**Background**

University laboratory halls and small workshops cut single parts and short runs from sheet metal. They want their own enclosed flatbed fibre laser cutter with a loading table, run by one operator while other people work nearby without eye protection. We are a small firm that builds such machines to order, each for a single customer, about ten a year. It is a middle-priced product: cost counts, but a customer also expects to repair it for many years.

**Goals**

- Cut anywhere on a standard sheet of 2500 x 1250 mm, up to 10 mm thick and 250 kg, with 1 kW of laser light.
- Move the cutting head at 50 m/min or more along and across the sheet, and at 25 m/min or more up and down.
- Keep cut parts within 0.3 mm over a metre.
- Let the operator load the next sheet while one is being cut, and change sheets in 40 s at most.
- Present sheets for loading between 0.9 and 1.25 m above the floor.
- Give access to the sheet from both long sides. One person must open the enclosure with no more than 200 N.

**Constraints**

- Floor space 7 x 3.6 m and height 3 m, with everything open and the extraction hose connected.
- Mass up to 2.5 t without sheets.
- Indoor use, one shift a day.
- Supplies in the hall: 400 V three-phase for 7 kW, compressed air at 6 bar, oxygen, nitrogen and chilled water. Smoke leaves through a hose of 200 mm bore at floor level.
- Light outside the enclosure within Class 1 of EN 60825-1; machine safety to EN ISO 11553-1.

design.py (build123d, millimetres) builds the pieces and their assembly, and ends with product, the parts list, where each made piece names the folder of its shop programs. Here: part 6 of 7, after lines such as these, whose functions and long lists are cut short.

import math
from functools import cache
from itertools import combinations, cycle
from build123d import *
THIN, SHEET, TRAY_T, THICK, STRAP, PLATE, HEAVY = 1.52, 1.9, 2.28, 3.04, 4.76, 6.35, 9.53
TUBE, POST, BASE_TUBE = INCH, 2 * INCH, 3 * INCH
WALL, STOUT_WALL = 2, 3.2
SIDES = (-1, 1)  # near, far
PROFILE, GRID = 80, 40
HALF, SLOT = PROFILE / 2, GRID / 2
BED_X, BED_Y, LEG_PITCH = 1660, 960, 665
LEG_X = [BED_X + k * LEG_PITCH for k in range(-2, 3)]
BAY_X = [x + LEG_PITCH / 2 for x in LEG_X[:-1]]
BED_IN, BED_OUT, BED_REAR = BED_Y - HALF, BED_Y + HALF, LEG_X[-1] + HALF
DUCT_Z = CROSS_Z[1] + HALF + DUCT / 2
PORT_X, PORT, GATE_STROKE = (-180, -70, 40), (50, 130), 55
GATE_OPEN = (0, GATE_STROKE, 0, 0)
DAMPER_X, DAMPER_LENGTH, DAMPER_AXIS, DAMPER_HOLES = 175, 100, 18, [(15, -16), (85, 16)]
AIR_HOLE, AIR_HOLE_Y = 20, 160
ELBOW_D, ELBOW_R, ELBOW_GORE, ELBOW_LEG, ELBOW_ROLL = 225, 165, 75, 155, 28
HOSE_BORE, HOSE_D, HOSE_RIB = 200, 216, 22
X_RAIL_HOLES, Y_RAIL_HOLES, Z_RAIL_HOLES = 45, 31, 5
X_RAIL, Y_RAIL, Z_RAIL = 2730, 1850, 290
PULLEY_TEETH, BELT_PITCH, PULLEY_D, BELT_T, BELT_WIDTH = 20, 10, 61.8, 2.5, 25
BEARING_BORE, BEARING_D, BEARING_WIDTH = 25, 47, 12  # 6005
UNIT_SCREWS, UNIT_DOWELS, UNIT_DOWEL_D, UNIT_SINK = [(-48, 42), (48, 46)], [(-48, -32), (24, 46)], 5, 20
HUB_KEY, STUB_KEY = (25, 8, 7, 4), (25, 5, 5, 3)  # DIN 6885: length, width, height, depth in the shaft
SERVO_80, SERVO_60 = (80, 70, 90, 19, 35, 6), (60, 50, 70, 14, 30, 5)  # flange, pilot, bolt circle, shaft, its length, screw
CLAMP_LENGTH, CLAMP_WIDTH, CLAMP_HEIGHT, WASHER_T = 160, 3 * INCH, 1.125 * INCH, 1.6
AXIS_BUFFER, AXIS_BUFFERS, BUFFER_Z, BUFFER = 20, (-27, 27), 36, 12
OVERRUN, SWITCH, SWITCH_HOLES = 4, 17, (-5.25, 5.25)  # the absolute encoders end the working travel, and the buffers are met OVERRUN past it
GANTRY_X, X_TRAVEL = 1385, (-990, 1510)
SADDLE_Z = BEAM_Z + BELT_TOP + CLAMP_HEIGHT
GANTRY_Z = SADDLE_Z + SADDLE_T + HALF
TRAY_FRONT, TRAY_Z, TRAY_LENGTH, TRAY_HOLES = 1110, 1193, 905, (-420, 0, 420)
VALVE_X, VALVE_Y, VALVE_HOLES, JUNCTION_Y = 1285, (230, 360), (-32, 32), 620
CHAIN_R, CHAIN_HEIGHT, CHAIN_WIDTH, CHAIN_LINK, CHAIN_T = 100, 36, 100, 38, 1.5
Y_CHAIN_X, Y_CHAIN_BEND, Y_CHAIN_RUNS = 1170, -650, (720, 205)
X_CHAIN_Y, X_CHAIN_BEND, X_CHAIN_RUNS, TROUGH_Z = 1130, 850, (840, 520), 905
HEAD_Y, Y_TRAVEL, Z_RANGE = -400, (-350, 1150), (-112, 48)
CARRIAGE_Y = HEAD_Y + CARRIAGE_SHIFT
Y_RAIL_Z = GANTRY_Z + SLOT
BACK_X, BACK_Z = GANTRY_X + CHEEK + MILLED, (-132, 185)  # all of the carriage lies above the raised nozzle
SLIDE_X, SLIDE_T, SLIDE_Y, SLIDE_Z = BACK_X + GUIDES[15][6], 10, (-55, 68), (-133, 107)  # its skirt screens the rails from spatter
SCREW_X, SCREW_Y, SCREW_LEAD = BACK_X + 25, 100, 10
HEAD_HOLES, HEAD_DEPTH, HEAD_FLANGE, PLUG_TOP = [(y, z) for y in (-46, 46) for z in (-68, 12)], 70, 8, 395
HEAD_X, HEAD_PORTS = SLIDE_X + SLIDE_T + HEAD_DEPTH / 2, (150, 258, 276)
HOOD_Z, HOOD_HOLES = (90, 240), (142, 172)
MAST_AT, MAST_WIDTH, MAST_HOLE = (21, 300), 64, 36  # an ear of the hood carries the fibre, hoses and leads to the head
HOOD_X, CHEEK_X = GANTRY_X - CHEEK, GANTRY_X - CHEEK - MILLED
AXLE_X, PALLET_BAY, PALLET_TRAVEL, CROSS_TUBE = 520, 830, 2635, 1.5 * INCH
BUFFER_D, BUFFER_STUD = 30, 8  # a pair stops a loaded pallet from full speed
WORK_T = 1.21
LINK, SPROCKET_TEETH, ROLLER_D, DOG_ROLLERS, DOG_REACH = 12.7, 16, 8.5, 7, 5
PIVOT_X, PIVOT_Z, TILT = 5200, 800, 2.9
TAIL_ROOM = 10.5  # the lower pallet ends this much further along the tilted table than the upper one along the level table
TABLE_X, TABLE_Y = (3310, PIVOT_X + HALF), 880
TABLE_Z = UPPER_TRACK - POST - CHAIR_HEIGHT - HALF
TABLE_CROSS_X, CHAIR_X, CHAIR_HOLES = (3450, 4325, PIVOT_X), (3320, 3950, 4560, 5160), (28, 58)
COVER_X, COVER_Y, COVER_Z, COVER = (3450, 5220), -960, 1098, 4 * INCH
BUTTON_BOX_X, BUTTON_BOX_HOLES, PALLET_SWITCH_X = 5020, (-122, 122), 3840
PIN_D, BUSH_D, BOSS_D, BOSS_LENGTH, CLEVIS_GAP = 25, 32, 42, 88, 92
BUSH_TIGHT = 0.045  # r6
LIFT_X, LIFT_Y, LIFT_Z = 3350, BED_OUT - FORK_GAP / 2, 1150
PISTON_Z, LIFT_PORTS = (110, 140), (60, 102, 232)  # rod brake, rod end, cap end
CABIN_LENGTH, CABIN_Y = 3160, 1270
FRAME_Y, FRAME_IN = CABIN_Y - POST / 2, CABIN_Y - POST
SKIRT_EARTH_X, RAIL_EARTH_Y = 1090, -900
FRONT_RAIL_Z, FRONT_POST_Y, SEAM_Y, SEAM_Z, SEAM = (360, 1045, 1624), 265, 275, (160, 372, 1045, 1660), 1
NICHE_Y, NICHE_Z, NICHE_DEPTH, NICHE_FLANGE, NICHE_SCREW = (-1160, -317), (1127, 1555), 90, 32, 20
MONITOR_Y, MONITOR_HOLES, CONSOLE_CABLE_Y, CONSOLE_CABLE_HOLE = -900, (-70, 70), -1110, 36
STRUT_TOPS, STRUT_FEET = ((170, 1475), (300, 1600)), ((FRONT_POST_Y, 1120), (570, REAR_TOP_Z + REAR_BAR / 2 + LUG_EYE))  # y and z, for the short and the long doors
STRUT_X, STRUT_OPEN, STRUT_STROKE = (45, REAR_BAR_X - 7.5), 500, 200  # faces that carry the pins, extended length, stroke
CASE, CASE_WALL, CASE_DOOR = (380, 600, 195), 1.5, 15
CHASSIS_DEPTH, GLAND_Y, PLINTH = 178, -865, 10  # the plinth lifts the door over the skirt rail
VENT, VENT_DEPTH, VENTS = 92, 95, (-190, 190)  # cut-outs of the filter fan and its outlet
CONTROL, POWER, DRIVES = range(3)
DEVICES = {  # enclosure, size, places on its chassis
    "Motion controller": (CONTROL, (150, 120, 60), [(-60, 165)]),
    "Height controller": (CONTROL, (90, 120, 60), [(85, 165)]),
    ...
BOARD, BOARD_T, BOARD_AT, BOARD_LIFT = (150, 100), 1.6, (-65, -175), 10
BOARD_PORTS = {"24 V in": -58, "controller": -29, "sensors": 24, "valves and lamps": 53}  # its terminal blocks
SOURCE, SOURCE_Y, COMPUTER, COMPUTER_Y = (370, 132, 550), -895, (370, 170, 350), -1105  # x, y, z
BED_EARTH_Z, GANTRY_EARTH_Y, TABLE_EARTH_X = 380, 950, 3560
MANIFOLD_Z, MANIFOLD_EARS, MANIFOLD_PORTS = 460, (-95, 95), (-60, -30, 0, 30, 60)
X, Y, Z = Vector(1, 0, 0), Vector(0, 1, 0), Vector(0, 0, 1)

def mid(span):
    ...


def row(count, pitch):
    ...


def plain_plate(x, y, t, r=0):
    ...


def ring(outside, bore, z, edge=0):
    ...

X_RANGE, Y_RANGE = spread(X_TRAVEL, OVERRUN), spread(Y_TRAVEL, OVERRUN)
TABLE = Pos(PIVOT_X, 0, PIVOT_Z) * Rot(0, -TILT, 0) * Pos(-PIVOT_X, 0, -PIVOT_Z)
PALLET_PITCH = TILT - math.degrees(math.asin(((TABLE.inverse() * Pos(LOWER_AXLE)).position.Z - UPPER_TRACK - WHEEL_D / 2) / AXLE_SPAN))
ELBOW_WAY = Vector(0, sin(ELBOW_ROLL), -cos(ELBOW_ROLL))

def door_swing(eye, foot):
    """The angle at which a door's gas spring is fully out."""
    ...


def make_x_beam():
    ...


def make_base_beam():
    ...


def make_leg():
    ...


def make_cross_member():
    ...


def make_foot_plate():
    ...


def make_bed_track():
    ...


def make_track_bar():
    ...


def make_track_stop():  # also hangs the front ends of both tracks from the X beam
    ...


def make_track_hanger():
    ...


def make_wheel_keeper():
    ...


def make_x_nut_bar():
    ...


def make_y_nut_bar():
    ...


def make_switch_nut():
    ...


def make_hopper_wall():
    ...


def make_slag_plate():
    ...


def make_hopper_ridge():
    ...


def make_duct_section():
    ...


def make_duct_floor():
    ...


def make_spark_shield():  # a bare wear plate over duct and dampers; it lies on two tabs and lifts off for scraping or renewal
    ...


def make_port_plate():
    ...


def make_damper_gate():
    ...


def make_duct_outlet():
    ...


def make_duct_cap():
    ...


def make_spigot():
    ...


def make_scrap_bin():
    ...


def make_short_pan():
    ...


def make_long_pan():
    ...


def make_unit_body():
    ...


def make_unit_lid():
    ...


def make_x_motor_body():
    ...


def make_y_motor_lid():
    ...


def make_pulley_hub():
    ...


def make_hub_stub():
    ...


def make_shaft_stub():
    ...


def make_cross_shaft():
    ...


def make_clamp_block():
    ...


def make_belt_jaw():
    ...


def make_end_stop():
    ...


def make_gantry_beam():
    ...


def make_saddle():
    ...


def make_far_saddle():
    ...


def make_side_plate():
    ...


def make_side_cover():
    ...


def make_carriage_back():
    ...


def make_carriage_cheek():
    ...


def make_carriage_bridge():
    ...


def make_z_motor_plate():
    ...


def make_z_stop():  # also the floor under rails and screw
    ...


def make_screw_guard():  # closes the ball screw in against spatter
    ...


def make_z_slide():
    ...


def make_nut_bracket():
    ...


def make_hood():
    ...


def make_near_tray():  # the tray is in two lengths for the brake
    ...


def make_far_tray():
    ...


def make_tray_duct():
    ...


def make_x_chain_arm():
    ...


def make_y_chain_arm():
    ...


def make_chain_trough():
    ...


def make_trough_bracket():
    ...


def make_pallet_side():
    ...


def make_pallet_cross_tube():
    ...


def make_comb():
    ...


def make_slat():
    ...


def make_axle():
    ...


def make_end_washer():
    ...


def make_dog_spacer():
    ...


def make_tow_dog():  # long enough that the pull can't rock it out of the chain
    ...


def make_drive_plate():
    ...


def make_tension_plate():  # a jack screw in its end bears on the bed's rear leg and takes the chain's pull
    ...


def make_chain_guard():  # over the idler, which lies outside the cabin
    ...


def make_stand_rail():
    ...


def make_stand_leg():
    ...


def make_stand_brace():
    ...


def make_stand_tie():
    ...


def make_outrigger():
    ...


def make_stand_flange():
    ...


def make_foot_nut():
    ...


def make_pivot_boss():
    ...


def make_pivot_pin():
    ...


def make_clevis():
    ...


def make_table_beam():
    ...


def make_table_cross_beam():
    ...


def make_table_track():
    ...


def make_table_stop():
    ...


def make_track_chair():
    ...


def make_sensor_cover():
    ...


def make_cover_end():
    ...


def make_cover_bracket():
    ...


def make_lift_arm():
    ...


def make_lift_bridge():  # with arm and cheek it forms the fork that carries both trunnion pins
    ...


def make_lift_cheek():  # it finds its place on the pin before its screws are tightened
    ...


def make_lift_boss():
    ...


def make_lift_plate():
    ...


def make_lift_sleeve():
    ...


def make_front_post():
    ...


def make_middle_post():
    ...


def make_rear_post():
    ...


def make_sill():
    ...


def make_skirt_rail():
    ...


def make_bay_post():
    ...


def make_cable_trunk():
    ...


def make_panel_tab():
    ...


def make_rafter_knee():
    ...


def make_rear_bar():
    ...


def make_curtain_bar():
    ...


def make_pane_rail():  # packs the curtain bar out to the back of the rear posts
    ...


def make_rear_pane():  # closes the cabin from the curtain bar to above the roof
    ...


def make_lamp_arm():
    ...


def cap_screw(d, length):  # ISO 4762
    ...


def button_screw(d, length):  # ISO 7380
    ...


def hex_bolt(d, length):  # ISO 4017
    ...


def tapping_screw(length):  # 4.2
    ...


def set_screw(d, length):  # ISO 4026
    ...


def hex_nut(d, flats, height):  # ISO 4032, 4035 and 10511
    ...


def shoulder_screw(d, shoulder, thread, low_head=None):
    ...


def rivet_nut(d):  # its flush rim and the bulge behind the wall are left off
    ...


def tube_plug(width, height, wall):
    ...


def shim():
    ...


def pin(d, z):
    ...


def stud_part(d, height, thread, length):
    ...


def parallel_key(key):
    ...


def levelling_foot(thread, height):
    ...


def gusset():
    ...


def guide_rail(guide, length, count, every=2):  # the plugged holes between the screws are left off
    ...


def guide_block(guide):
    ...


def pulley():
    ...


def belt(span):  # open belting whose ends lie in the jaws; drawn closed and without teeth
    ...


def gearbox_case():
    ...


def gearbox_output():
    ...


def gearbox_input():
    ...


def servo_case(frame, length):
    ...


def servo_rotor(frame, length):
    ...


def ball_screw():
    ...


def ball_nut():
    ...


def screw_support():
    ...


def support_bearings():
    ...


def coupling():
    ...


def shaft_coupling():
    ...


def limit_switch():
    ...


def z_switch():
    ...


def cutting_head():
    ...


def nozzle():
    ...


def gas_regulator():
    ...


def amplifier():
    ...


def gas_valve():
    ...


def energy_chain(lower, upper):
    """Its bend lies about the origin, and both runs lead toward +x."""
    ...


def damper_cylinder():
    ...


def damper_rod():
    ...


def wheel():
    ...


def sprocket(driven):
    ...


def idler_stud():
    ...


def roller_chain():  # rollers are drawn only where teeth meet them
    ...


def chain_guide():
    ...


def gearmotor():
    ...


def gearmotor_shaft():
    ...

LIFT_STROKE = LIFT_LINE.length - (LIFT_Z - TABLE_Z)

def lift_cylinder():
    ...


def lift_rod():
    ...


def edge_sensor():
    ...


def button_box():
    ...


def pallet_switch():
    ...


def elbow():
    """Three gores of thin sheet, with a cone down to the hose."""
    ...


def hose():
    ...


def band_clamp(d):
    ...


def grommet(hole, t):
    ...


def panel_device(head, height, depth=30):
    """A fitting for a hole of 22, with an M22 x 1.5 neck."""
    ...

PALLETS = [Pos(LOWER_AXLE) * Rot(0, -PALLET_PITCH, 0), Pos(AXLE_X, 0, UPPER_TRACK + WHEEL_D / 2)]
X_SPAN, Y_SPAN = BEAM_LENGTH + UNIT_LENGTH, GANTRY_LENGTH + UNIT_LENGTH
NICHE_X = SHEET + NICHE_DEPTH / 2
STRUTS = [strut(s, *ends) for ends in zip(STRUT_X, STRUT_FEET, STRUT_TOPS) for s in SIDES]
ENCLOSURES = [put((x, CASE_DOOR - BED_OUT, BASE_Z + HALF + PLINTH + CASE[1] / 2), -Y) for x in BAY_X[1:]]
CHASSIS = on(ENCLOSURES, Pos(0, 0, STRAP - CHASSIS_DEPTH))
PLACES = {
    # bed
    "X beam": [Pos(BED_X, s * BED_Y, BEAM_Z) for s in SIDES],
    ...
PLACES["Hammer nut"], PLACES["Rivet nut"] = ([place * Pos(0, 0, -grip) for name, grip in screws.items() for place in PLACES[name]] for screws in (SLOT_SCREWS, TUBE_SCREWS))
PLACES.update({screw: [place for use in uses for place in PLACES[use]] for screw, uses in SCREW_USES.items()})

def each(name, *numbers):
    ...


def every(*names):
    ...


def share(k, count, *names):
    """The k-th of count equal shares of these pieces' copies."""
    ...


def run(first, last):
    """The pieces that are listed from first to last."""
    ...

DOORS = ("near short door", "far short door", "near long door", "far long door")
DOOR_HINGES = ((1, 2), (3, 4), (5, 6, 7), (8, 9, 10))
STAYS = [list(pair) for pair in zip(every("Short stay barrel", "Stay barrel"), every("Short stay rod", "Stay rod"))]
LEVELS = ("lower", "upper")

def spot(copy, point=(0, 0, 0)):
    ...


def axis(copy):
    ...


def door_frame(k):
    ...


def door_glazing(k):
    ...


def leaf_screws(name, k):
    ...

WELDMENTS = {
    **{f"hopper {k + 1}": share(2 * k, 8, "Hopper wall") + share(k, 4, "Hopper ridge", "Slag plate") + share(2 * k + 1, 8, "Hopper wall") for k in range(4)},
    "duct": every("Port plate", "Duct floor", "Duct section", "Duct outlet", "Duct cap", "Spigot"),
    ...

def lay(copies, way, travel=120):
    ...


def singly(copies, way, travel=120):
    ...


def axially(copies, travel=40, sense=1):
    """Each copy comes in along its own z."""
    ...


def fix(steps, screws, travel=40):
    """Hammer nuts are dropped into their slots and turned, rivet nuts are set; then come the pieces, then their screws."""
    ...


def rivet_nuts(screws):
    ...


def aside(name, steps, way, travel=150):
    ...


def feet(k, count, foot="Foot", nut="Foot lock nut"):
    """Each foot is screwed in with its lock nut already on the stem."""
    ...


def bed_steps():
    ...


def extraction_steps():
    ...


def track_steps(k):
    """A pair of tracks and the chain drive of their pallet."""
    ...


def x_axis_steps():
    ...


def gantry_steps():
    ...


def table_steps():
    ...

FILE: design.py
def cover_steps():
    cover = singly(WELDMENTS["sensor cover"], -Z) + fix(singly(each("Edge sensor"), Plane(TABLE).x_dir, 1550), each("Sensor screw")) + axially(each("Cover plug"))
    return fix(aside("sensor cover", cover, -Y), each("Cover screw"))


def pallet_steps(k):
    steps = singly(WELDMENTS[f"{LEVELS[k]} pallet"], up := Plane(PALLETS[k]).z_dir) + lay(share(k, 2, "Axle"), Y, 1800)
    for name in ("Wheel", "End washer", "Axle screw", "Dog spacer", "Tow dog", "Dog screw"):
        steps += axially(share(k, 2, name), 60)
    return aside(f"{LEVELS[k]} pallet", steps + lay(share(k, 2, "Slat"), up), up, 300)


def electrics_steps():
    steps = fix(lay(each("Equipment deck"), -Y, 250), each("Deck screw")) + fix([{"put": [copy], "path": [Z * 8, Y * -450]} for copy in every("Laser source", "Computer")], each("Rack screw"), 15)
    steps += fix([], ["Slot earth stud-1"]) + fix(lay(every("Enclosure", "Drive enclosure"), -Y, 250), each("Enclosure screw"))
    steps += fix(lay(every(*run("Control chassis", "Drive chassis")), -Y, 220), each("Chassis screw"))
    steps += fix(lay(every(*DEVICES, "Board spacer"), -Y, 220), each("Device screw")) + fix(lay(each("Interface board"), -Y, 220), each("Board screw"))
    steps += axially(every("Filter fan", "Outlet filter"), 48) + [step for k in range(6) for step in axially(share(k, 6, "Cable entry", "Entry seal"), 20)]
    for k, door in enumerate(every(*run("Control door", "Drive door"))):
        outside = each("Enclosure lock", k + 1) + every("Stop button", "Power switch", "Ready lamp") * (k == POWER)
        inside = each("Ring nut", k + 1) + each("Ring nut", 4, 5, 6, 7) * (k == POWER) + each("Control window") * (k == CONTROL)
        steps += aside(f"enclosure door {k + 1}", lay([door], Z) + lay(outside, -Y) + lay(inside, Y), -Y)
    return steps + fix(lay(every("Pendant", "Pendant button"), -Y), each("Pendant screw")) + fix(lay(each("Manifold"), Y), each("Manifold screw"))


def door_steps(k):
    out, (side, grip, roof, *screws) = Y * SIDES[k % 2], door_glazing(k)
    steps = [step for copy in door_frame(k) for step in lay([copy], Z if "Roof" in copy or "hinge" in copy else -out if "gusset" in copy else -Z if "fin" in copy else out)]
    steps += fix(lay([side], out), screws) + lay([grip], -out) + lay([roof], Z)
    hinges = [step for n in DOOR_HINGES[k] for step in lay([f"Spine leaf-{n}", f"Door leaf-{n}"], Z, 40)]
    steps = aside(DOORS[k], steps, Z, 800) + fix(hinges, leaf_screws("Spine leaf screw", k) + leaf_screws("Door leaf screw", k))
    return steps + fix(lay(STAYS[k], X, 25), share(k, 4, "Stay foot pin", "Stay top pin"))

def cabin_steps():
    skeleton = WELDMENTS["console wall"]
    wall = singly(skeleton[:skeleton.index("Window panel-1")], X) + singly(every(*run("Window panel", "Duct collar")), -X) + lay(every("Wide pane", "Middle pane"), X)
    wall += fix(singly(every("Niche floor", "Niche roof", "Niche side"), X), each("Niche screw")) + lay(each("Grommet"), Z, 30) + fix(lay(each("Hatch cover"), -X), each("Hatch screw"))
    wall += fix(lay(every("Monitor", "Screen"), -X, 200), each("Monitor screw"), 15) + lay(each("Niche pane"), X) + fix([], ["Cabin earth stud-3"])
    steps = aside("console wall", wall, -X, 300)
    for k, s in enumerate(SIDES):
        frame = singly(share(k, 2, *run("Front post", "Cable trunk")), Y * -s) + lay(share(k, 4, "Foot nut"), -Z) + singly(each("Lamp arm")[k:], X)
        frame += feet(k, 4) + rivet_nuts(share(k, 2, "Wall screw")) + fix([], each("Cabin earth stud", k + 1))
        frame += fix(lay(each("Door switch")[k::2], Y * -s), share(k, 4, "Door switch screw") + share(k + 2, 4, "Door switch screw"))
        steps += aside(f"side frame {k + 1}", frame, Y * s, 300)
    steps += axially(each("Wall screw"), 20)
    bar = singly(WELDMENTS["curtain bar"], Z) + fix(lay(each("Curtain"), -Z) + lay(each("Curtain keeper"), X), each("Curtain screw"))
    steps += axially(each("Post nut")[:6], 25) + [{"put": each("Rear bar"), "path": [X * -45, Y * -2600]}]
    rails = [step for k in range(2) for step in aside(f"pane rail {k + 1}", lay(share(k, 2, "Pane rail"), Z) + axially(share(k + 3, 5, "Post nut"), 25), X, 80)]
    steps += fix(aside("curtain bar", bar, Z, 700) + rails + axially(each("Crush sleeve")[:10]), each("Rear bolt"), 60) + axially(each("Arm plug"))
    truss = singly(every("Spine", "King post", "Ridge", "Rafter"), Z) + lay(every("Front tie", "Rear tie"), -Z)
    truss += axially(each("Crush sleeve")[22:]) + fix(axially(each("Rafter ear")), each("Ridge bolt"), 60) + axially(each("Ridge nut"))
    steps += fix(aside("truss", truss, Z, 450) + axially(each("Crush sleeve")[10:22]), every("Rafter bolt", "Tie screw"), 60) + lay(every("Short door pad", "Long door pad"), Z, 40)
    for k in range(4):
        steps += door_steps(k)
    steps += fix([{"put": each("Rear pane"), "path": [X * 5, Y * 2600]}], every("Rear pane screw", "Post pane screw"), 20) + lay(each("Loading lamp"), Z, 40)
    panel = lay(each("Service panel"), Z) + lay(each("Bar lock"), -Y) + lay(["Recessed pull-1", "Ring nut-8"], Y)
    steps += aside("service panel", panel, -Y) + fix(lay(each("Lock bar"), Y, 8), each("Lock screw"))
    steps += fix(lay(every(*run("Front bay panel", "Rear bay panel"), "Isolator"), Y), every("Bay panel screw", "Isolator screw"))
    steps += aside("elbow", singly(every("Elbow", "Elbow clamp"), X), -X) + aside("hose", singly(every("Hose", "Hose clamp"), -ELBOW_WAY), ELBOW_WAY, 35)
    steps += fix(lay(each("Shelf bracket"), -X), each("Bracket screw")) + fix(lay(each("Shelf"), -X), each("Shelf screw"), 20)
    return steps + lay(every("Keyboard", "Mouse"), -X, 350) + lay(every("Stop pod", "Pod button"), -X) + lay(each("Socket strip"), -Y)


def order():
    return [
        *bed_steps(), *extraction_steps(), *x_axis_steps(), *track_steps(0), *table_steps(), *pallet_steps(0), *cover_steps(), *track_steps(1), *pallet_steps(1),
        *fix(lay(each("Wheel keeper"), Z), each("Keeper screw")), *lay(every("Work sheet", "Waiting sheet"), Z), *gantry_steps(), *electrics_steps(), *cabin_steps(),
        *lay(each("Scrap bin"), -X, 1000), *lay(share(0, 2, "Short pan", "Long pan"), -Y, 1200), *lay(share(1, 2, "Short pan", "Long pan"), Y, 1200),
    ]


# ---------------------------------------------------------------- axes


def hinge(name, parent, copy, way=None, moves=None, **more):
    return {"name": name, "type": "hinge", "on": parent, "moves": moves or name, "at": spot(copy), "axis": way if way is not None else axis(copy), **more}


def slide(name, parent, copy, way, travel, moves=None, **more):
    return {**hinge(name, parent, copy, way, moves, **more), "type": "slide", "range": travel}


BELT_RATIO, CHAIN_RATIO, GEAR_RATIO = 360 / (PULLEY_TEETH * BELT_PITCH), 360 / (SPROCKET_TEETH * LINK), 10
LEVELLED = {"lower pallet": -PALLET_TRAVEL, "tilt": TILT}
DOOR_SWING = [door_swing(*ends) for ends in zip(STRUT_TOPS, STRUT_FEET) for _ in SIDES]
JOINTS = [
    slide("x", "frame", "X block-1", X, X_RANGE, "gantry"),
    slide("y", "gantry", "Y block-3", Y, Y_RANGE, "carriage"),
    slide("z", "carriage", "Z block-1", Z, Z_RANGE, "head", after={**LEVELLED, "upper pallet": PALLET_TRAVEL}),  # it goes right down only to the lower pallet
    slide("upper pallet", "frame", "Wheel-5", X, (0, PALLET_TRAVEL + TAIL_ROOM), after=LEVELLED, lifts_off=True),
    slide("lower pallet", "frame", "Wheel-1", X, (-PALLET_TRAVEL, 0), "lower bogie", lifts_off=True),
    hinge("pallet pitch", "lower bogie", "Axle-1", Y, "lower pallet", range=(0, PALLET_PITCH)),
    hinge("tilt", "frame", "Pivot boss-1", Y, "table", range=(0, TILT), after={"lower pallet": -PALLET_TRAVEL}),
    hinge("x shaft", "frame", "Pulley-2", Y), hinge("x rotor", "frame", "X rotor-1", Y), hinge("near x idler", "frame", "Pulley-3", Y), hinge("far x idler", "frame", "Pulley-4", Y),
    hinge("y shaft", "gantry", "Pulley-6", -X), hinge("y rotor", "gantry", "Y rotor-1", -X), hinge("y idler", "gantry", "Pulley-5", -X),
    hinge("z screw", "carriage", "Support bearing-1"),
    *[hinge(f"{level} sprocket", "frame", f"Gearmotor shaft-{k}", Y) for k, level in enumerate(LEVELS, 1)],
    *[hinge(f"{level} idler", "frame", f"Idler sprocket-{k}", Y) for k, level in enumerate(LEVELS, 1)],
    *[hinge(f"lift cylinder {k}", "frame", f"Lift boss-{2 * k - 1}", Y, range=(-3, 3)) for k in (1, 2)],  # no stop: the table sets how far they swing
    *[slide(f"lift rod {k}", f"lift cylinder {k}", f"Lift rod-{k}", None, (0, LIFT_STROKE)) for k in (1, 2)],
    *[slide(f"damper {k}", "frame", f"Damper rod-{k}", X, (-opened, GATE_STROKE - opened)) for k, opened in enumerate(GATE_OPEN, 1)],
    *[hinge(door, "frame", f"Door leaf-{DOOR_HINGES[k][0]}", X * SIDES[k % 2], range=(0, DOOR_SWING[k]), holds_by=STAYS[k]) for k, door in enumerate(DOORS)],
    *[hinge(f"stay barrel {k}", "frame", barrel, X, range=(-20, 20)) for k, (barrel, rod) in enumerate(STAYS, 1)],  # no stop: the doors set how far they swing
    *[slide(f"stay rod {k}", f"stay barrel {k}", STAYS[k - 1][0], None, (0, STRUT_OPEN - (top.position - foot.position).length)) for k, (foot, top) in enumerate(STRUTS, 1)],
]
COUPLES = [
    {"follows": "x shaft", "drive": "x", "ratio": BELT_RATIO, "between": ["Pulley-2", "Clamp block-2"], "belt": "X belt-2"},
    {"follows": "y shaft", "drive": "y", "ratio": BELT_RATIO, "between": ["Pulley-6", "Clamp block-3"], "belt": "Y belt-1"},
    {"follows": "near x idler", "drive": "x shaft", "between": ["Pulley-3", "Pulley-1"], "belt": "X belt-1"},
    {"follows": "far x idler", "drive": "x shaft", "between": ["Pulley-4", "Pulley-2"], "belt": "X belt-2"},
    {"follows": "y idler", "drive": "y shaft", "between": ["Pulley-5", "Pulley-6"], "belt": "Y belt-1"},
    *[{"follows": f"{name} rotor", "drive": f"{name} shaft", "ratio": GEAR_RATIO, "between": share(k, 2, "Gearbox input", "Gearbox output"), "unit": True} for k, name in enumerate("xy")],
    {"follows": "z screw", "drive": "z", "ratio": -360 / SCREW_LEAD, "between": ["Ball screw-1", "Ball nut-1"], "unit": True},
    *[{"follows": f"{level} sprocket", "drive": f"{level} pallet", "ratio": CHAIN_RATIO, "between": share(k, 2, "Drive sprocket", "Tow dog"), "belt": f"Roller chain-{k + 1}"} for k, level in enumerate(LEVELS)],
    *[{"follows": f"{level} idler", "drive": f"{level} sprocket", "between": share(k, 2, "Idler sprocket", "Drive sprocket"), "belt": f"Roller chain-{k + 1}"} for k, level in enumerate(LEVELS)],
]


# ---------------------------------------------------------------- cables and hoses

_ = None  # in a cable's way: this coordinate stays as it is
EARTH, NEUTRAL, COPPER = "#9cc21e plastic", "#6fa8e8 plastic", "copper"
MAINS, MOTOR, ENCODER, SIGNAL, FIBRE, GAS, WATER, AIR = "black rubber", "#d9731a plastic", "#2f8f4e plastic", "#70757a plastic", "#e0c020 plastic", "#e8e8e8 plastic", "#2f6fc0 plastic", "#5aa6dc plastic"
LANES = cycle([(GLAND_Y + 40 - 10 * layer, ENCLOSURES[0].position.Z + z) for layer in range(4) for z in row(11, 10)])
TERMINALS = {}
CHAIN_LANES, LAYER = row(12, 8), 8  # three thin leads lie in a second layer, on the inside of the bend
FAR_WAY, OUTER_WAY, OVER_BELT = BED_IN - 70, BED_OUT + 80, SADDLE_Z + 8


def cable(d, finish, *moves, body="frame"):
    """A cable along straights with rounded corners; a body's name among the moves hands it over to that body."""
    corners = []
    for move in moves:
        if isinstance(move, str):
            body = move
        else:
            corners.append((body, Vector(*[new if new is not None else old for new, old in zip(move, corners[-1][1] if corners else move)])))
    legs = [b - a for (owner, a), (other, b) in zip(corners, corners[1:])]
    room = [leg.length * (0.95 if k in (0, len(legs) - 1) else 0.48) for k, leg in enumerate(legs)]
    ways = [leg.normalized() for leg in legs]
    through = [[*corners[0], ways[0]]]
    for k, (owner, corner) in enumerate(corners[1:-1]):
        in_chain = round(CHAIN_R - min(legs[k].length, legs[k + 1].length) / 2, 2) in (0, LAYER)
        reach = min(room[k], room[k + 1], CHAIN_R if finish == FIBRE or in_chain else 4.5 * d)
        through += [[owner, corner - ways[k] * reach, ways[k]], [owner, corner + ways[k + 1] * reach, ways[k + 1]]]
    return {"d": d, "finish": finish, "through": through + [[*corners[-1], ways[-1]]]}


def terminal(copy, lane=None, x=None):
    """From the next free terminal of a device into the next lane of the cable way that runs through the enclosures."""
    name, centre, (y, z) = copy.rsplit("-", 1)[0], spot(copy), lane or next(LANES)
    width, height = DEVICES[name][1][:2] if name in DEVICES else BOARD
    x = centre.X + (x or next(TERMINALS.setdefault(copy, cycle(row(max(width // 12, 2), 10)))))
    return [(x, y, centre.Z + math.copysign(height / 2, z - centre.Z)), (x, y, z)]


def board(port="sensors"):
    pin = next(TERMINALS.setdefault(port, cycle((0, -3.5, 3.5, -7, 7))))
    return terminal("Interface board-1", (spot("Interface board-1").Y - BOARD_T - 2, next(LANES)[1]), BOARD_PORTS[port] + pin)


def link(d, finish, first, second):
    """Between two devices; neighbours get a loop that is wide enough for the cable."""
    start = board(first) if first in BOARD_PORTS else terminal(first)
    end = terminal(second, start[1][1:])
    return cable(d, finish, *start, *end[::-1]) if abs(start[0][0] - end[0][0]) > 7 * d else {"d": d, "finish": finish, "through": [
        ["frame", start[0], Z * math.copysign(1, start[1][2] - start[0][2])], ["frame", end[0], Z * math.copysign(1, end[0][2] - end[1][2])]]}


def across(start, leg):
    """Over to the far side between two hoppers."""
    return [*start, (LEG_X[leg] + start[0][1] - GLAND_Y - 25, _, _), (_, FAR_WAY + start[0][1] - GLAND_Y, _)]


def reach(point, order):
    """To a point, along one axis after the other."""
    return [tuple(v if a == step else _ for a, v in zip("xyz", point)) for step in order]


def to_gantry(lane, turn=70, top=OVER_BELT, layer=0):
    o, low = CHAIN_LANES[lane], TROUGH_Z + CHAIN_HEIGHT / 2
    return [(1900 - o, _, _), (_, X_CHAIN_Y + o, _), (_, _, low + layer), (X_CHAIN_BEND - CHAIN_R + layer, _, _), "gantry",
            (_, _, low + 2 * CHAIN_R - layer), (GANTRY_X + turn + layer, _, _), (_, _, top + layer), (Y_CHAIN_X - o, _, _)]


def up_the_chain(y, z, layer=0):
    return [(_, Y_CHAIN_BEND - CHAIN_R + layer, _), "carriage", (_, _, TRAY_Z + CHAIN_HEIGHT / 2 + 2 * CHAIN_R - layer), (_, y, _), (_, _, z)]


def to_carriage(lane, y, z, layer=0):
    return [*to_gantry(lane, layer=layer), (_, BED_IN - 30, _), (_, BED_IN - 100, TRAY_Z + CHAIN_HEIGHT / 2 + layer), *up_the_chain(y, z, layer)]


def through_hood(lane, y, z, layer=0):
    """Through both chains and the hood's grommet, that far off its middle."""
    eye = spot("Hood grommet-1", (y, z, 0))
    return [*to_carriage(lane, eye.Y, eye.Z, layer), (HOOD_X + 50, _, _)]


def to_lift(k, x, port):
    """From the valve terminal up the outside of a lift cylinder, at x beside its axis."""
    s, barrel = SIDES[k - 1], f"Lift cylinder-{k}"
    return [*terminal("Valve terminal-1"), (LIFT_X + x * s, _, _), (_, s * OUTER_WAY, _), f"lift cylinder {k}", spot(barrel, (x, OUTER_WAY - LIFT_Y, port[2])), spot(barrel, port)]


def valve(k, x, y):
    return Vector(VALVE_X + x, VALVE_Y[k] + y, TRAY_Z + CHAIN_HEIGHT / 2)


def head_port(k):
    return spot("Cutting head-1", (12, -48, HEAD_PORTS[k]))


def coupling_port(k):
    return spot("Manifold-1", (-28, MANIFOLD_PORTS[k], 18))


def source_port(y, z):
    return BAY_X[0] + SOURCE[0] / 2, SOURCE_Y + y, z


def to_computer(x, y):
    """Down through the grommet of the niche."""
    return [(NICHE_X + x, CONSOLE_CABLE_Y + y, _), (_, _, 450 + 2 * x + y), (BAY_X[0] - COMPUTER[0] / 2, _, _)]


def on_table(x, y, z):
    return (TABLE * Pos(x, y, z)).position


def switch_tail(k):
    return spot(f"Limit switch-{k}", (0, -13.5, SWITCH / 2))


def earth(z):
    return terminal("Terminal block-1", (GLAND_Y + 5, z))


def stud(copy, way, r=6):
    """Where a wire that leaves that way meets the lug of an earth stud."""
    return spot(copy, (0, 0, 5)) + way * r


LEADS = ((8, MOTOR, 1), (6, ENCODER, -1))
MAINS_RAIL = every("Terminal block", "Breaker", "Mains filter", "Contactor", "Drive breaker")
UNDER_TABLE, OVER_HOOD, OVER_SILL = TABLE_Z - HALF - 30, Y_RAIL_Z + HOOD_Z[1] + 8, NICHE_Z[0] + 24


def cables():
    return [
        # inside the enclosures
        *[link(4.5, MAINS, *pair) for pair in zip(MAINS_RAIL, MAINS_RAIL[1:]) for phase in range(3)], link(4.5, MAINS, "Contactor-2", "Source breaker-1"),
        link(4.5, NEUTRAL, "Terminal block-1", "Mains filter-1"), *[link(4.5, NEUTRAL, "Mains filter-1", breaker) for breaker in every("Source breaker", "Drive breaker", "Branch breaker")],
        *[link(8, MAINS, "Drive breaker-1", drive) for drive in every("Servo drive", "Inverter")], link(4.5, MAINS, "Mains filter-1", "Branch breaker-1"), link(6, MAINS, "Branch breaker-1", "Power supply-1"),
        *[link(4, SIGNAL, user, "Power supply-1") for user in every("Safety relay", "Motion controller", "Height controller", "Valve terminal", "Servo drive") + ["24 V in"]],
        *[link(4, SIGNAL, "Safety relay-1", coil) for coil in each("Contactor") + ["Servo drive-1", "Inverter-1", "Inverter-2", "Valve terminal-1", "Motion controller-1"]], link(3, SIGNAL, "sensors", "Valve terminal-1"),
        *[link(4, ENCODER, node, "Motion controller-1") for node in ("controller", "Height controller-1", "Valve terminal-1", "Servo drive-1", "Inverter-1")],
        *[link(4, finish, *pair) for finish in (ENCODER, SIGNAL) for pair in (each("Servo drive", 1, 2), each("Servo drive", 2, 3))], link(4, ENCODER, *each("Inverter")),
        *[cable(3, SIGNAL, *terminal("Safety relay-1", (GLAND_Y + 5 * k, 535 + 5 * s)), (_, -940, _), *reach(spot(button, (0, 5 * s, -30)), "zxy"))
          for k, button in enumerate(every("Stop button", "Power switch")) for s in SIDES],
        *[cable(3, SIGNAL, *terminal("Power supply-1", (GLAND_Y - 50, (lead := spot("Ready lamp-1", (0, 5 * s, -30))).Z)), *reach(lead, "xy")) for s in SIDES],
        *[cable(3, SIGNAL, *terminal("Power supply-1", (spot("Filter fan-1").Y + 4 * s, 450)), *reach(spot("Filter fan-1", (0, VENT / 2, -30)), "xz")) for s in SIDES],
        # earth wires: chassis plates, enclosure doors, bed, cabin, table, gantry and carriage
        *[cable(4, EARTH, *earth(530 + 5 * k), (x + 160, _, _), (_, face, _)) for k, x in enumerate(BAY_X[1:]) for face in (CHASSIS[0].position.Y, CASE_WALL - BED_OUT)],
        cable(5, EARTH, *earth(445), (BED_X - SLOT, _, _), (_, 5 - BED_IN, 405), stud("Slot earth stud-1", Z, 8)),
        cable(5, EARTH, *earth(452), (SKIRT_EARTH_X, _, _), (_, -1170, _), *reach(stud("Cabin earth stud-1", Y), "zy")),
        cable(5, EARTH, *across(terminal("Terminal block-1", (GLAND_Y + 36, 459)), 1), (SKIRT_EARTH_X, _, _), (_, 1170, _), *reach(stud("Cabin earth stud-2", -Y), "zy")),
        cable(5, EARTH, *earth(466), (1100, _, _), (_, -1012, _), (150, _, _), (_, _, FRONT_RAIL_Z[0]), *reach(stud("Cabin earth stud-3", -Y), "xy")),
        cable(5, EARTH, *earth(473), (TABLE_EARTH_X - 20, _, _), (_, SLOT - TABLE_Y, 560), "table", on_table(TABLE_EARTH_X, SLOT - TABLE_Y, UNDER_TABLE - 40), spot("Slot earth stud-3", (0, 0, 10))),
        cable(5, EARTH, *across(terminal("Terminal block-1"), 2), *to_gantry(10), (_, GANTRY_EARTH_Y, _), *reach(stud("Slot earth stud-2", -X, 8), "zx")),
        cable(5, EARTH, spot("Slot earth stud-2", (0, 0, 10)), (_, _, GANTRY_Z + PROFILE), (Y_CHAIN_X - CHAIN_LANES[10], _, _), (_, 860, _), (_, _, TRAY_Z + CHAIN_HEIGHT / 2),
              *up_the_chain(CARRIAGE_Y, (lug := spot("Carriage earth stud-1", (0, 0, 10))).Z), lug, body="gantry"),
        # mains, laser source and console
        cable(14, MAINS, *across(terminal("Terminal block-1", (GLAND_Y + 30, 440)), 3), (2170, _, _), (_, _, 230), (_, OUTER_WAY, _), (200, _, _), (_, _, 70), (_, CABIN_Y + 30, _), *reach(spot("Isolator-1", (-30, 135, 30)), "xz")),
        cable(11, MAINS, *terminal("Source breaker-1", (GLAND_Y - 15, 480)), *reach(source_port(0, 0), "x")),
        cable(5, SIGNAL, *terminal("Safety relay-1", (GLAND_Y - 15, 510)), *reach(source_port(0, 0), "x")),
        cable(5, SIGNAL, *terminal("Motion controller-1", (GLAND_Y + 15, 537)), *reach(source_port(0, 0), "x")),
        *[cable(d, finish, *terminal(device, (GLAND_Y + 20, z)), (1080, _, _), (_, COMPUTER_Y, _), *reach(source_port(0, 0), "x")) for d, finish, device, z in ((7, MAINS, "Branch breaker-1", 431), (5, ENCODER, "Motion controller-1", 475))],
        cable(7, MAINS, spot("Computer-1", (-COMPUTER[0] / 2, 0, 60)), (400, _, _), (_, _, 22), (45, _, _), (_, -1165, _), (130, _, _), spot("Socket strip-1", (-160, 30, 22))),
        cable(6, MAINS, spot("Monitor-1", (-6, -45, 60)), *to_computer(-6, 6)), cable(6, MAINS, spot("Monitor-1", (2, -45, 75)), *to_computer(2, 9)),
        cable(3, SIGNAL, spot("Keyboard-1", (0, -240, 8)), (_, -1075, _), (-30, CONSOLE_CABLE_Y, _), (_, _, OVER_SILL), *to_computer(-8, -2)),
        cable(3, MAINS, spot("Mouse-1", (62, 0, 8)), (-20, _, _), (_, _, OVER_SILL), *to_computer(-2, -9)),
        cable(4, MAINS, *terminal("Safety relay-1"), (1110, _, _), (_, -1010, _), (_, _, 620), (NICHE_X + 8, _, _), (_, CONSOLE_CABLE_Y, _), (_, _, OVER_SILL), (NICHE_X + 25, -1030, _), (_, -600, _), spot("Stop pod-1", (-85, 0, 18))),
        cable(7, MAINS, *terminal("Safety relay-1"), (1570, _, _), (_, -BED_OUT - 25, _), (_, _, 230), *reach(spot("Pendant-1", (0, -190, 25)), "xz")),
        cable(4, SIGNAL, *terminal("Safety relay-1"), (1550, _, _), (_, -1180, _), (_, _, 970), *reach(spot("Door switch-3", (-30, -10, -30)), "yx")),
        cable(4, SIGNAL, *across(terminal("Safety relay-1"), 2), (1550, _, _), (_, 1194, _), (_, _, 970), (1500, 1209, _), spot("Door switch-4", (30, -10, -30))),
        *[cable(4, SIGNAL, spot(f"Door switch-{k}", (30 * s, -10, -30)), spot(f"Door switch-{k + 2}", (-30 * s, -10, -30))) for k, s in enumerate(SIDES, 1)],
        cable(4, GAS, *board("valves and lamps"), (CABIN_LENGTH + 15, _, _), (_, -FRAME_IN + 30, _), spot("Loading lamp-1", (-28, 46, 10)), spot("Loading lamp-1", (-9.5, 15.3, 10))),
        # bed
        *[cable(d, finish, *across(terminal("Servo drive-1"), 1), (880, _, _), *reach(spot("X motor-1", (47, -9, 100 - 10 * s)), "yxz")) for d, finish, s in LEADS],
        *[cable(d, finish, *terminal("Inverter-1"), (1060, _, _), (_, -BED_OUT - 15, _), (_, _, 780 + 5 * s), *reach(spot("Pallet gearmotor-1", (140 + 15 * s, -56, 90)), "xz")) for d, finish, s in LEADS],
        *[cable(d, finish, *across(terminal("Inverter-2"), 1), (850, _, _), (_, BED_OUT + 8 * s, _), *reach(spot("Pallet gearmotor-2", (180, -42, 74)), "zx")) for d, finish, s in LEADS],
        cable(3, SIGNAL, *board(), (1060, _, _), (_, switch_tail(1).Y, _), (_, _, 760), *reach(switch_tail(1), "xz")),
        cable(3, SIGNAL, *board(), (2900, _, _), *reach(spot("Limit switch-2", (-SWITCH / 2, -8, SWITCH / 2)), "yzx")),
        cable(8, AIR, *across(terminal("Valve terminal-1", (GLAND_Y + 22, coupling_port(2).Z)), 3), (2200, _, _), *reach(coupling_port(2), "yx")),
        *[cable(6, COPPER, *terminal("Valve terminal-1"), (x + (60 if k == 1 else -60), _, _), (_, _, DUCT_Z + 3.2 * s), (x, _, _), (_, -AIR_HOLE_Y, _), *reach(spot(f"Damper cylinder-{k}", (45 + 30 * s, 0, 2 * DAMPER_AXIS)), "xy"))
          for k, x in enumerate(LEG_X[1:], 1) for s in SIDES],
        *[cable(10, WATER, coupling_port(k), (2130, _, _), (_, FAR_WAY - 30, _), (LEG_X[1], _, _), (_, SOURCE_Y, _), *reach(source_port(0, 0), "x")) for k in (3, 4)],
        # loading table
        *[cable(6, AIR, *to_lift(k, x, (0, 52, z))) for k in (1, 2) for x, z in zip((-8, 0, 8), LIFT_PORTS)],
        *[cable(3, SIGNAL, *to_lift(k, x, (-30, 52.5, mid(PISTON_Z) + z))) for k in (1, 2) for x, z in ((-28, 0), (-32, LIFT_STROKE))],
        cable(5, SIGNAL, *terminal("Motion controller-1"), (COVER_X[0] - 35, _, _), (_, COVER_Y, _), "table", on_table(COVER_X[0] - 30, COVER_Y, COVER_Z + 25), spot("Edge sensor-1", (-52, -25, 0))),
        *[cable(5, SIGNAL, spot(a, (52, -25, 0)), spot(b, (-52, -25, 0)), body="table") for a, b in zip(each("Edge sensor"), each("Edge sensor")[1:])],
        *[cable(d, SIGNAL, *start, (TABLE_CROSS_X[0] + 60, _, _), (_, y, _), "table", on_table(TABLE_CROSS_X[0] + 60, y, UNDER_TABLE), on_table(x, y, UNDER_TABLE), on_table(x, y, z))
          for d, start, x, y, z in ((5, board(), PALLET_SWITCH_X, -945, TABLE_Z + HALF), (5, board(), BUTTON_BOX_X, -935, TABLE_Z - 35), (7, terminal("Safety relay-1"), BUTTON_BOX_X + 30, -955, TABLE_Z - 35))],
        # through the X chain to the gantry
        *[cable(d, finish, *across(terminal("Servo drive-2"), 2), *to_gantry(5 - s), *reach(spot("Y motor-1", (47, -9, 85)), "yz")) for d, finish, s in LEADS],
        cable(7, SIGNAL, *across(board("valves and lamps"), 2), *to_gantry(0), (_, 880, _), (VALVE_X, _, _), (_, 780, _), (_, 710, TRAY_Z + 13), (_, JUNCTION_Y + 35, _)),
        *[cable(8, GAS, coupling_port(k), *to_gantry(2 - k), (_, 830 + 20 * k, _), (1228 + 10 * k, 800, _), (_, 700, _), (_, 620, valve(k, 0, 0).Z), *reach(valve(k, -20, 28), "yx")) for k in range(2)],
        *[cable(3, SIGNAL, (VALVE_X + x, JUNCTION_Y - 35, TRAY_Z + 18), (_, JUNCTION_Y - 70, _), (_, _, TRAY_Z + 90), (_, y, _), (_, _, TRAY_Z + 72), body="gantry") for x, y in zip((6, -6), VALVE_Y)],
        *[cable(3, SIGNAL, (VALVE_X + 20, JUNCTION_Y + 10 * s, TRAY_Z + 6), *reach(switch_tail(k), "xyz"), body="gantry") for k, s in enumerate(SIDES, 3)],
        # through both chains to the carriage and the head
        *[cable(d, finish, *across(terminal("Servo drive-3"), 2), *to_carriage(4 - s, HEAD_Y + SCREW_Y, (socket := spot("Z motor-1", (46, 0, 110 - 10 * s))).Z), socket) for d, finish, s in LEADS],
        cable(6, SIGNAL, *across(terminal("Height controller-1"), 2), *to_carriage(7, (socket := spot("Height amplifier-1", (0, 0, 26))).Y, socket.Z), socket),
        cable(5, MAINS, *across(terminal("Servo drive-3"), 2), *to_carriage(5, HEAD_Y + SCREW_Y, (socket := spot("Z motor-1", (46, 0, 110))).Z, LAYER), socket),
        cable(5, SIGNAL, *across(terminal("Motion controller-1"), 2), *to_carriage(6, HEAD_Y + 15, (socket := spot("Gas regulator-1", (-15, 42, 21))).Z, LAYER), *reach(socket, "xy")),
        cable(5, SIGNAL, *across(terminal("Motion controller-1"), 2), *through_hood(7, 8, -4, LAYER), (HEAD_X - 5, HEAD_Y + 62, _), "head", *reach(spot("Cutting head-1", (-5, HEAD_DEPTH / 2, 225)), "zy")),
        cable(7, FIBRE, source_port(30, 600), (LEG_X[1], _, _), (_, FAR_WAY, _), *to_gantry(11, 130, TROUGH_Z + CHAIN_HEIGHT / 2 + 4 * CHAIN_R), (_, BED_Y + 5, _), (_, 830, TRAY_Z + CHAIN_HEIGHT / 2),
              *up_the_chain(HEAD_Y + 90, Y_RAIL_Z + MAST_AT[1] + 6), (HEAD_X, HEAD_Y, _), "head", spot("Cutting head-1", (0, 0, PLUG_TOP))),
        *[cable(6, WATER, source_port(30, 540 + 20 * k), (LEG_X[1], _, _), (_, FAR_WAY, _), *through_hood(7 + k, *off), (head_port(k).X, HEAD_Y - 102 + 12 * k, _), "head", *reach(head_port(k), "zy"))
          for k, off in ((1, (-8, -2)), (2, (0, -8)))],
        cable(8, GAS, valve(0, 0, 40), valve(1, 0, -40), body="gantry"),
        cable(8, GAS, valve(1, 0, 40), (_, 450, _), (1256, 510, _), (_, 830, _), (Y_CHAIN_X - CHAIN_LANES[1], _, _), *up_the_chain(HEAD_Y + 20, (inlet := spot("Gas regulator-1", (-22, 0, 21))).Z), *reach(inlet, "xy"), body="gantry"),
        cable(8, GAS, spot("Gas regulator-1", (22, 0, 21)), (_, HEAD_Y - 102, _), (head_port(0).X, _, _), "head", *reach(head_port(0), "zy"), body="carriage"),
        cable(4, SIGNAL, spot("Height amplifier-1", (21, 20, 22)), (_, _, Y_RAIL_Z + MAST_AT[1] + 4), (HEAD_X + 15, _, _), "head", *reach(spot("Cutting head-1", (15, HEAD_DEPTH / 2, 225)), "zy"), body="carriage"),
        *[cable(3, SIGNAL, spot("Height amplifier-1", (24 + 4 * k, 20, 13)), (_, _, OVER_HOOD), (_, HEAD_Y - 92 + 5 * k, _), *reach(spot(f"Z switch-{k}", (-6, 0, 12)), "xzy"), body="carriage") for k in (1, 2)],
    ]


def placed(name, piece):
    return [place * piece for place in PLACES[name]]


if __name__ == "__main__":
    assembly = Compound(children=[
        *placed("X beam", make_x_beam()),  # X beam
        *placed("Base beam", make_base_beam()),  # Base beam
        *placed("Leg", make_leg()),  # Leg
        *placed("Cross member", make_cross_member()),  # Cross member
        *placed("Beam screw", cap_screw(8, 90)),  # Beam screw
        *placed("Cross screw", cap_screw(8, 90)),  # Cross screw
        *placed("Gusset", gusset()),  # Gusset
        *placed("Gusset screw", cap_screw(8, 20)),  # Gusset screw
        *placed("Foot plate", make_foot_plate()),  # Foot plate
        *placed("Foot plate screw", cap_screw(8, 40)),  # Foot plate screw
        *placed("Bed foot", levelling_foot(24, 96)),  # Bed foot
        *placed("Bed lock nut", hex_nut(24, 36, 12)),  # Bed lock nut
        *placed("Bed track", make_bed_track()),  # Bed track
        *placed("Track screw", cap_screw(8, 75)),  # Track screw
        *placed("Track bar", make_track_bar()),  # Track bar
        *placed("Track stop", make_track_stop()),  # Track stop
        *placed("Track hanger", make_track_hanger()),  # Track hanger
        *placed("Track stop screw", button_screw(8, 30)),  # Track stop screw
        *placed("Track buffer", stud_part(BUFFER_D, BUFFER, BUFFER_STUD, 9)),  # Track buffer
        *placed("Wheel keeper", make_wheel_keeper()),  # Wheel keeper
        *placed("Hopper wall", make_hopper_wall()),  # Hopper wall
        *placed("Slag plate", make_slag_plate()),  # Slag plate
        *placed("Hopper ridge", make_hopper_ridge()),  # Hopper ridge
        *placed("Hose grommet", grommet(AIR_HOLE, THIN)),  # Hose grommet
        *placed("Duct section", make_duct_section()),  # Duct section
        *placed("Duct floor", make_duct_floor()),  # Duct floor
        *placed("Port plate", make_port_plate()),  # Port plate
        *placed("Spark shield", make_spark_shield()),  # Spark shield
        *placed("Duct outlet", make_duct_outlet()),  # Duct outlet
        *placed("Duct cap", make_duct_cap()),  # Duct cap
        *placed("Spigot", make_spigot()),  # Spigot
        *placed("Shim", shim()),  # Shim
        *placed("Damper gate", make_damper_gate()),  # Damper gate
        *placed("Gate screw", shoulder_screw(6, 2.5, 6)),  # Gate screw
        *placed("Damper cylinder", damper_cylinder()),  # Damper cylinder
        *placed("Damper rod", damper_rod()),  # Damper rod
        *placed("Damper nut", hex_nut(8, 13, 9.2)),  # Damper nut
        *placed("Damper screw", cap_screw(5, 45)),  # Damper screw
        *placed("Elbow", elbow()),  # Elbow
        *placed("Elbow clamp", band_clamp(ELBOW_D)),  # Elbow clamp
        *placed("Hose", hose()),  # Hose
        *placed("Hose clamp", band_clamp(HOSE_BORE + 4)),  # Hose clamp
        *placed("Scrap bin", make_scrap_bin()),  # Scrap bin
        *placed("Short pan", make_short_pan()),  # Short pan
        *placed("Long pan", make_long_pan()),  # Long pan
        *placed("Drive plate", make_drive_plate()),  # Drive plate
        *placed("Tension plate", make_tension_plate()),  # Tension plate
        *placed("Tension washer", ring(16, 8.4, (0, WASHER_T))),  # Tension washer
        *placed("Tension screw", cap_screw(8, 25)),  # Tension screw
        *placed("Jack screw", hex_bolt(6, 40)),  # Jack screw
        *placed("Jack lock nut", hex_nut(6, 10, 5.2)),  # Jack lock nut
        *placed("Pallet gearmotor", gearmotor()),  # Pallet gearmotor
        *placed("Gearmotor shaft", gearmotor_shaft()),  # Gearmotor shaft
        *placed("Gearmotor screw", cap_screw(6, 16)),  # Gearmotor screw
        *placed("Drive sprocket", sprocket(True)),  # Drive sprocket
        *placed("Sprocket screw", set_screw(5, 8)),  # Sprocket screw
        *placed("Idler sprocket", sprocket(False)),  # Idler sprocket
        *placed("Idler stud", idler_stud()),  # Idler stud
        *placed("Chain guard", make_chain_guard()),  # Chain guard
        *placed("Idler nut", hex_nut(12, 18, 10.8)),  # Idler nut
        *placed("Roller chain", roller_chain()),  # Roller chain
        *placed("Chain guide", chain_guide()),  # Chain guide
        *placed("Guide screw", tapping_screw(22)),  # Guide screw
        *placed("X rail", guide_rail(25, X_RAIL, X_RAIL_HOLES)),  # X rail
        *placed("X nut bar", make_x_nut_bar()),  # X nut bar
        *placed("X rail screw", cap_screw(6, 25)),  # X rail screw
        *placed("X block", guide_block(25)),  # X block
        *placed("Unit body", make_unit_body()),  # Unit body
        *placed("X motor body", make_x_motor_body()),  # X motor body
        *placed("Unit lid", make_unit_lid()),  # Unit lid
        *placed("Y motor lid", make_y_motor_lid()),  # Y motor lid
        *placed("Unit dowel", pin(UNIT_DOWEL_D, (0, 16))),  # Unit dowel
        *placed("Unit screw", cap_screw(6, 45)),  # Unit screw
        *placed("Unit tie screw", cap_screw(8, 120)),  # Unit tie screw
        *placed("Bearing outer ring", ring(BEARING_D, 32.6, (0, BEARING_WIDTH))),  # Bearing outer ring
        *placed("Bearing inner ring", ring(32, BEARING_BORE, (0, BEARING_WIDTH))),  # Bearing inner ring
        *placed("Pulley hub", make_pulley_hub()),  # Pulley hub
        *placed("Hub key", parallel_key(HUB_KEY)),  # Hub key
        *placed("Pulley", pulley()),  # Pulley
        *placed("Pulley screw", set_screw(5, 10)),  # Pulley screw
        *placed("X belt", belt(X_SPAN)),  # X belt
        *placed("Y belt", belt(Y_SPAN)),  # Y belt
        *placed("Cross shaft", make_cross_shaft()),  # Cross shaft
        *placed("Shaft stub", make_shaft_stub()),  # Shaft stub
        *placed("Shaft coupling", shaft_coupling()),  # Shaft coupling
        *placed("Hub stub", make_hub_stub()),  # Hub stub
        *placed("Stub key", parallel_key(STUB_KEY)),  # Stub key
        *placed("Gearbox", gearbox_case()),  # Gearbox
        *placed("Gearbox output", gearbox_output()),  # Gearbox output
        *placed("Gearbox input", gearbox_input()),  # Gearbox input
        *placed("Gearbox screw", cap_screw(5, 25)),  # Gearbox screw
        *placed("X motor", servo_case(SERVO_80, 130)),  # X motor

        *placed("X rotor", servo_rotor(SERVO_80, 130)),  # X rotor
        *placed("Y motor", servo_case(SERVO_80, 115)),  # Y motor
        *placed("Y rotor", servo_rotor(SERVO_80, 115)),  # Y rotor
        *placed("Servo screw", cap_screw(6, 20)),  # Servo screw
        *placed("Clamp block", make_clamp_block()),  # Clamp block
        *placed("Belt jaw", make_belt_jaw()),  # Belt jaw
        *placed("Draw screw", cap_screw(6, 100)),  # Draw screw
        *placed("Clamp washer", ring(12, 6.4, (0, WASHER_T))),  # Clamp washer
        *placed("X clamp screw", cap_screw(6, 60)),  # X clamp screw
        *placed("Y clamp screw", cap_screw(6, 50)),  # Y clamp screw
        *placed("End stop", make_end_stop()),  # End stop
        *placed("Axis buffer", stud_part(20, AXIS_BUFFER, 6, 6)),  # Axis buffer
        *placed("Limit switch", limit_switch()),  # Limit switch
        *placed("Switch nut", make_switch_nut()),  # Switch nut
        *placed("X limit screw", cap_screw(3, 25)),  # X limit screw
        *placed("Y limit screw", cap_screw(3, 30)),  # Y limit screw
        *placed("Gantry beam", make_gantry_beam()),  # Gantry beam
        *placed("Saddle", make_saddle()),  # Saddle
        *placed("Far saddle", make_far_saddle()),  # Far saddle
        *placed("Saddle screw", cap_screw(8, 20)),  # Saddle screw
        *placed("Side plate", make_side_plate()),  # Side plate
        *placed("Side plate washer", ring(12, 6.4, (0, WASHER_T))),  # Side plate washer
        *placed("Side plate screw", cap_screw(6, 35)),  # Side plate screw
        *placed("X block screw", cap_screw(6, 12)),  # X block screw
        *placed("Side cover", make_side_cover()),  # Side cover
        *placed("Y rail", guide_rail(20, Y_RAIL, Y_RAIL_HOLES)),  # Y rail
        *placed("Y nut bar", make_y_nut_bar()),  # Y nut bar
        *placed("Y rail screw", cap_screw(5, 20)),  # Y rail screw
        *placed("Near tray", make_near_tray()),  # Near tray
        *placed("Far tray", make_far_tray()),  # Far tray
        *placed("Tray duct", make_tray_duct()),  # Tray duct
        *placed("Gas valve", gas_valve()),  # Gas valve
        *placed("Junction box", amplifier()),  # Junction box
        *placed("Tray floor screw", button_screw(4, 10)),  # Tray floor screw
        *placed("Duct nut", hex_nut(4, 7, 5)),  # Duct nut
        *placed("X chain arm", make_x_chain_arm()),  # X chain arm
        *placed("Y chain arm", make_y_chain_arm()),  # Y chain arm
        *placed("Chain arm screw", cap_screw(5, 12)),  # Chain arm screw
        *placed("X energy chain", energy_chain(*X_CHAIN_RUNS)),  # X energy chain
        *placed("Y energy chain", energy_chain(*Y_CHAIN_RUNS)),  # Y energy chain
        *placed("Chain screw", button_screw(5, 12)),  # Chain screw
        *placed("Chain nut", hex_nut(5, 8, 6.2)),  # Chain nut
        *placed("Chain trough", make_chain_trough()),  # Chain trough
        *placed("Trough bracket", make_trough_bracket()),  # Trough bracket
        *placed("Y block", guide_block(20)),  # Y block
        *placed("Carriage back", make_carriage_back()),  # Carriage back
        *placed("Carriage cheek", make_carriage_cheek()),  # Carriage cheek
        *placed("Carriage bridge", make_carriage_bridge()),  # Carriage bridge
        *placed("Y block screw", cap_screw(5, 12)),  # Y block screw
        *placed("Bridge screw", cap_screw(5, 20)),  # Bridge screw
        *placed("Z rail", guide_rail(15, Z_RAIL, Z_RAIL_HOLES, 1)),  # Z rail
        *placed("Z rail screw", cap_screw(4, 20)),  # Z rail screw
        *placed("Screw support", screw_support()),  # Screw support
        *placed("Support screw", cap_screw(5, 40)),  # Support screw
        *placed("Z motor plate", make_z_motor_plate()),  # Z motor plate
        *placed("Z plate screw", cap_screw(5, 25)),  # Z plate screw
        *placed("Z motor", servo_case(SERVO_60, 140)),  # Z motor
        *placed("Z motor screw", cap_screw(5, 20)),  # Z motor screw
        *placed("Z buffer", stud_part(15, BACK_Z[1] - SLIDE_Z[1] - Z_RANGE[1], 5, 10)),  # Z buffer
        *placed("Z stop", make_z_stop()),  # Z stop
        *placed("Screw guard", make_screw_guard()),  # Screw guard
        *placed("Guard screw", button_screw(4, 10)),  # Guard screw
        *placed("Z switch", z_switch()),  # Z switch
        *placed("Z switch screw", cap_screw(3, 35)),  # Z switch screw
        *placed("Carriage earth stud", stud_part(12, 10, 5, 11)),  # Carriage earth stud
        *placed("Hood", make_hood()),  # Hood
        *placed("Hood screw", button_screw(4, 10)),  # Hood screw
        *placed("Hood grommet", grommet(MAST_HOLE, THIN)),  # Hood grommet
        *placed("Gas regulator", gas_regulator()),  # Gas regulator
        *placed("Height amplifier", amplifier()),  # Height amplifier
        *placed("Fitting screw", button_screw(4, 8)),  # Fitting screw
        *placed("Ball screw", ball_screw()),  # Ball screw
        *placed("Support bearing", support_bearings()),  # Support bearing
        *placed("Coupling", coupling()),  # Coupling
        *placed("Z rotor", servo_rotor(SERVO_60, 140)),  # Z rotor
        *placed("Z block", guide_block(15)),  # Z block
        *placed("Z slide", make_z_slide()),  # Z slide
        *placed("Z block screw", cap_screw(4, 10)),  # Z block screw
        *placed("Nut bracket", make_nut_bracket()),  # Nut bracket
        *placed("Nut bracket screw", cap_screw(5, 20)),  # Nut bracket screw
        *placed("Ball nut", ball_nut()),  # Ball nut
        *placed("Ball nut screw", cap_screw(5, 20)),  # Ball nut screw
        *placed("Cutting head", cutting_head()),  # Cutting head
        *placed("Head screw", cap_screw(5, 16)),  # Head screw
        *placed("Nozzle", nozzle()),  # Nozzle
        *placed("Stand rail", make_stand_rail()),  # Stand rail
        *placed("Stand leg", make_stand_leg()),  # Stand leg
        *placed("Stand brace", make_stand_brace()),  # Stand brace
        *placed("Stand tie", make_stand_tie()),  # Stand tie
        *placed("Outrigger", make_outrigger()),  # Outrigger
        *placed("Stand flange", make_stand_flange()),  # Stand flange
        *placed("Pivot boss", make_pivot_boss()),  # Pivot boss
        *placed("Pivot bush", ring(BUSH_D + BUSH_TIGHT, PIN_D, BOSS_LENGTH + 1.4)),  # Pivot bush
        *placed("Outrigger plug", tube_plug(POST, BASE_TUBE, STOUT_WALL)),  # Outrigger plug
        *placed("Foot nut", make_foot_nut()),  # Foot nut
        *placed("Foot", levelling_foot(16, 140)),  # Foot
        *placed("Foot lock nut", hex_nut(16, 24, 8)),  # Foot lock nut
        *placed("Lift arm", make_lift_arm()),  # Lift arm
        *placed("Lift bridge", make_lift_bridge()),  # Lift bridge
        *placed("Lift cheek", make_lift_cheek()),  # Lift cheek
        *placed("Lift cheek screw", cap_screw(12, 35)),  # Lift cheek screw
        *placed("Lift boss", make_lift_boss()),  # Lift boss
        *placed("Lift arm screw", cap_screw(8, 25)),  # Lift arm screw
        *placed("Lift cylinder", lift_cylinder()),  # Lift cylinder
        *placed("Lift rod", lift_rod()),  # Lift rod
        *placed("Cylinder switch", plain_plate(6, 30, 5, 1)),  # Cylinder switch
        *placed("Table beam", make_table_beam()),  # Table beam
        *placed("Table cross beam", make_table_cross_beam()),  # Table cross beam
        *placed("Table screw", cap_screw(8, 90)),  # Table screw
        *placed("Table track", make_table_track()),  # Table track
        *placed("Table stop", make_table_stop()),  # Table stop
        *placed("Table buffer", stud_part(BUFFER_D, BUFFER, BUFFER_STUD, 9)),  # Table buffer
        *placed("Track chair", make_track_chair()),  # Track chair
        *placed("Clevis", make_clevis()),  # Clevis
        *placed("Pivot pin", make_pivot_pin()),  # Pivot pin
        *placed("Pivot washer", make_end_washer()),  # Pivot washer
        *placed("Pivot screw", button_screw(8, 20)),  # Pivot screw
        *placed("Lift plate", make_lift_plate()),  # Lift plate
        *placed("Lift plate screw", cap_screw(8, 22)),  # Lift plate screw
        *placed("Lift sleeve", make_lift_sleeve()),  # Lift sleeve
        *placed("Lift bolt", cap_screw(12, 40)),  # Lift bolt
        *placed("Sensor cover", make_sensor_cover()),  # Sensor cover
        *placed("Cover end", make_cover_end()),  # Cover end
        *placed("Cover plug", tube_plug(COVER, COVER, WALL)),  # Cover plug
        *placed("Cover bracket", make_cover_bracket()),  # Cover bracket
        *placed("Edge sensor", edge_sensor()),  # Edge sensor
        *placed("Sensor screw", button_screw(6, 12)),  # Sensor screw
        *placed("Pallet switch", pallet_switch()),  # Pallet switch
        *placed("Button box", button_box()),  # Button box
        *placed("Start button", pin(22, (80, 122))),  # Start button
        *placed("Station stop button", panel_device(40, 30)),  # Station stop button
        *placed("Pallet side", make_pallet_side()),  # Pallet side
        *placed("Pallet cross tube", make_pallet_cross_tube()),  # Pallet cross tube
        *placed("Comb", make_comb()),  # Comb
        *placed("Slat", make_slat()),  # Slat
        *placed("Axle", make_axle()),  # Axle
        *placed("Wheel", wheel()),  # Wheel
        *placed("End washer", make_end_washer()),  # End washer
        *placed("Axle screw", button_screw(8, 20)),  # Axle screw
        *placed("Dog spacer", make_dog_spacer()),  # Dog spacer
        *placed("Tow dog", make_tow_dog()),  # Tow dog
        *placed("Dog screw", cap_screw(8, 50)),  # Dog screw
        *placed("Waiting sheet", plain_plate((0, 1950), (0, 1000), WORK_T)),  # Waiting sheet
        *placed("Work sheet", plain_plate((0, 1550), (0, 750), WORK_T)),  # Work sheet
        *placed("Front post", make_front_post()),  # Front post
        *placed("Skirt rail", make_skirt_rail()),  # Skirt rail
        *placed("Sill", make_sill()),  # Sill
        *placed("Rear post", make_rear_post()),  # Rear post
        *placed("Middle post", make_middle_post()),  # Middle post
        *placed("Bay post", make_bay_post()),  # Bay post
        *placed("Panel tab", make_panel_tab()),  # Panel tab
        *placed("Rafter knee", make_rafter_knee()),  # Rafter knee
        *placed("Cable trunk", make_cable_trunk()),  # Cable trunk
        *placed("Lamp arm", make_lamp_arm()),  # Lamp arm
        *placed("Loading lamp", stud_part(36, 28, 8, 8)),  # Loading lamp
        *placed("Rear bar", make_rear_bar()),  # Rear bar
        *placed("Arm plug", tube_plug(TUBE, POST, STOUT_WALL)),  # Arm plug
        *placed("Curtain bar", make_curtain_bar()),  # Curtain bar
        *placed("Pane rail", make_pane_rail()),  # Pane rail
        *placed("Rear pane", make_rear_pane()),  # Rear pane
        *placed("Rear bolt", button_screw(8, 45)),  # Rear bolt
        *placed("Post nut", rivet_nut(8)),  # Post nut
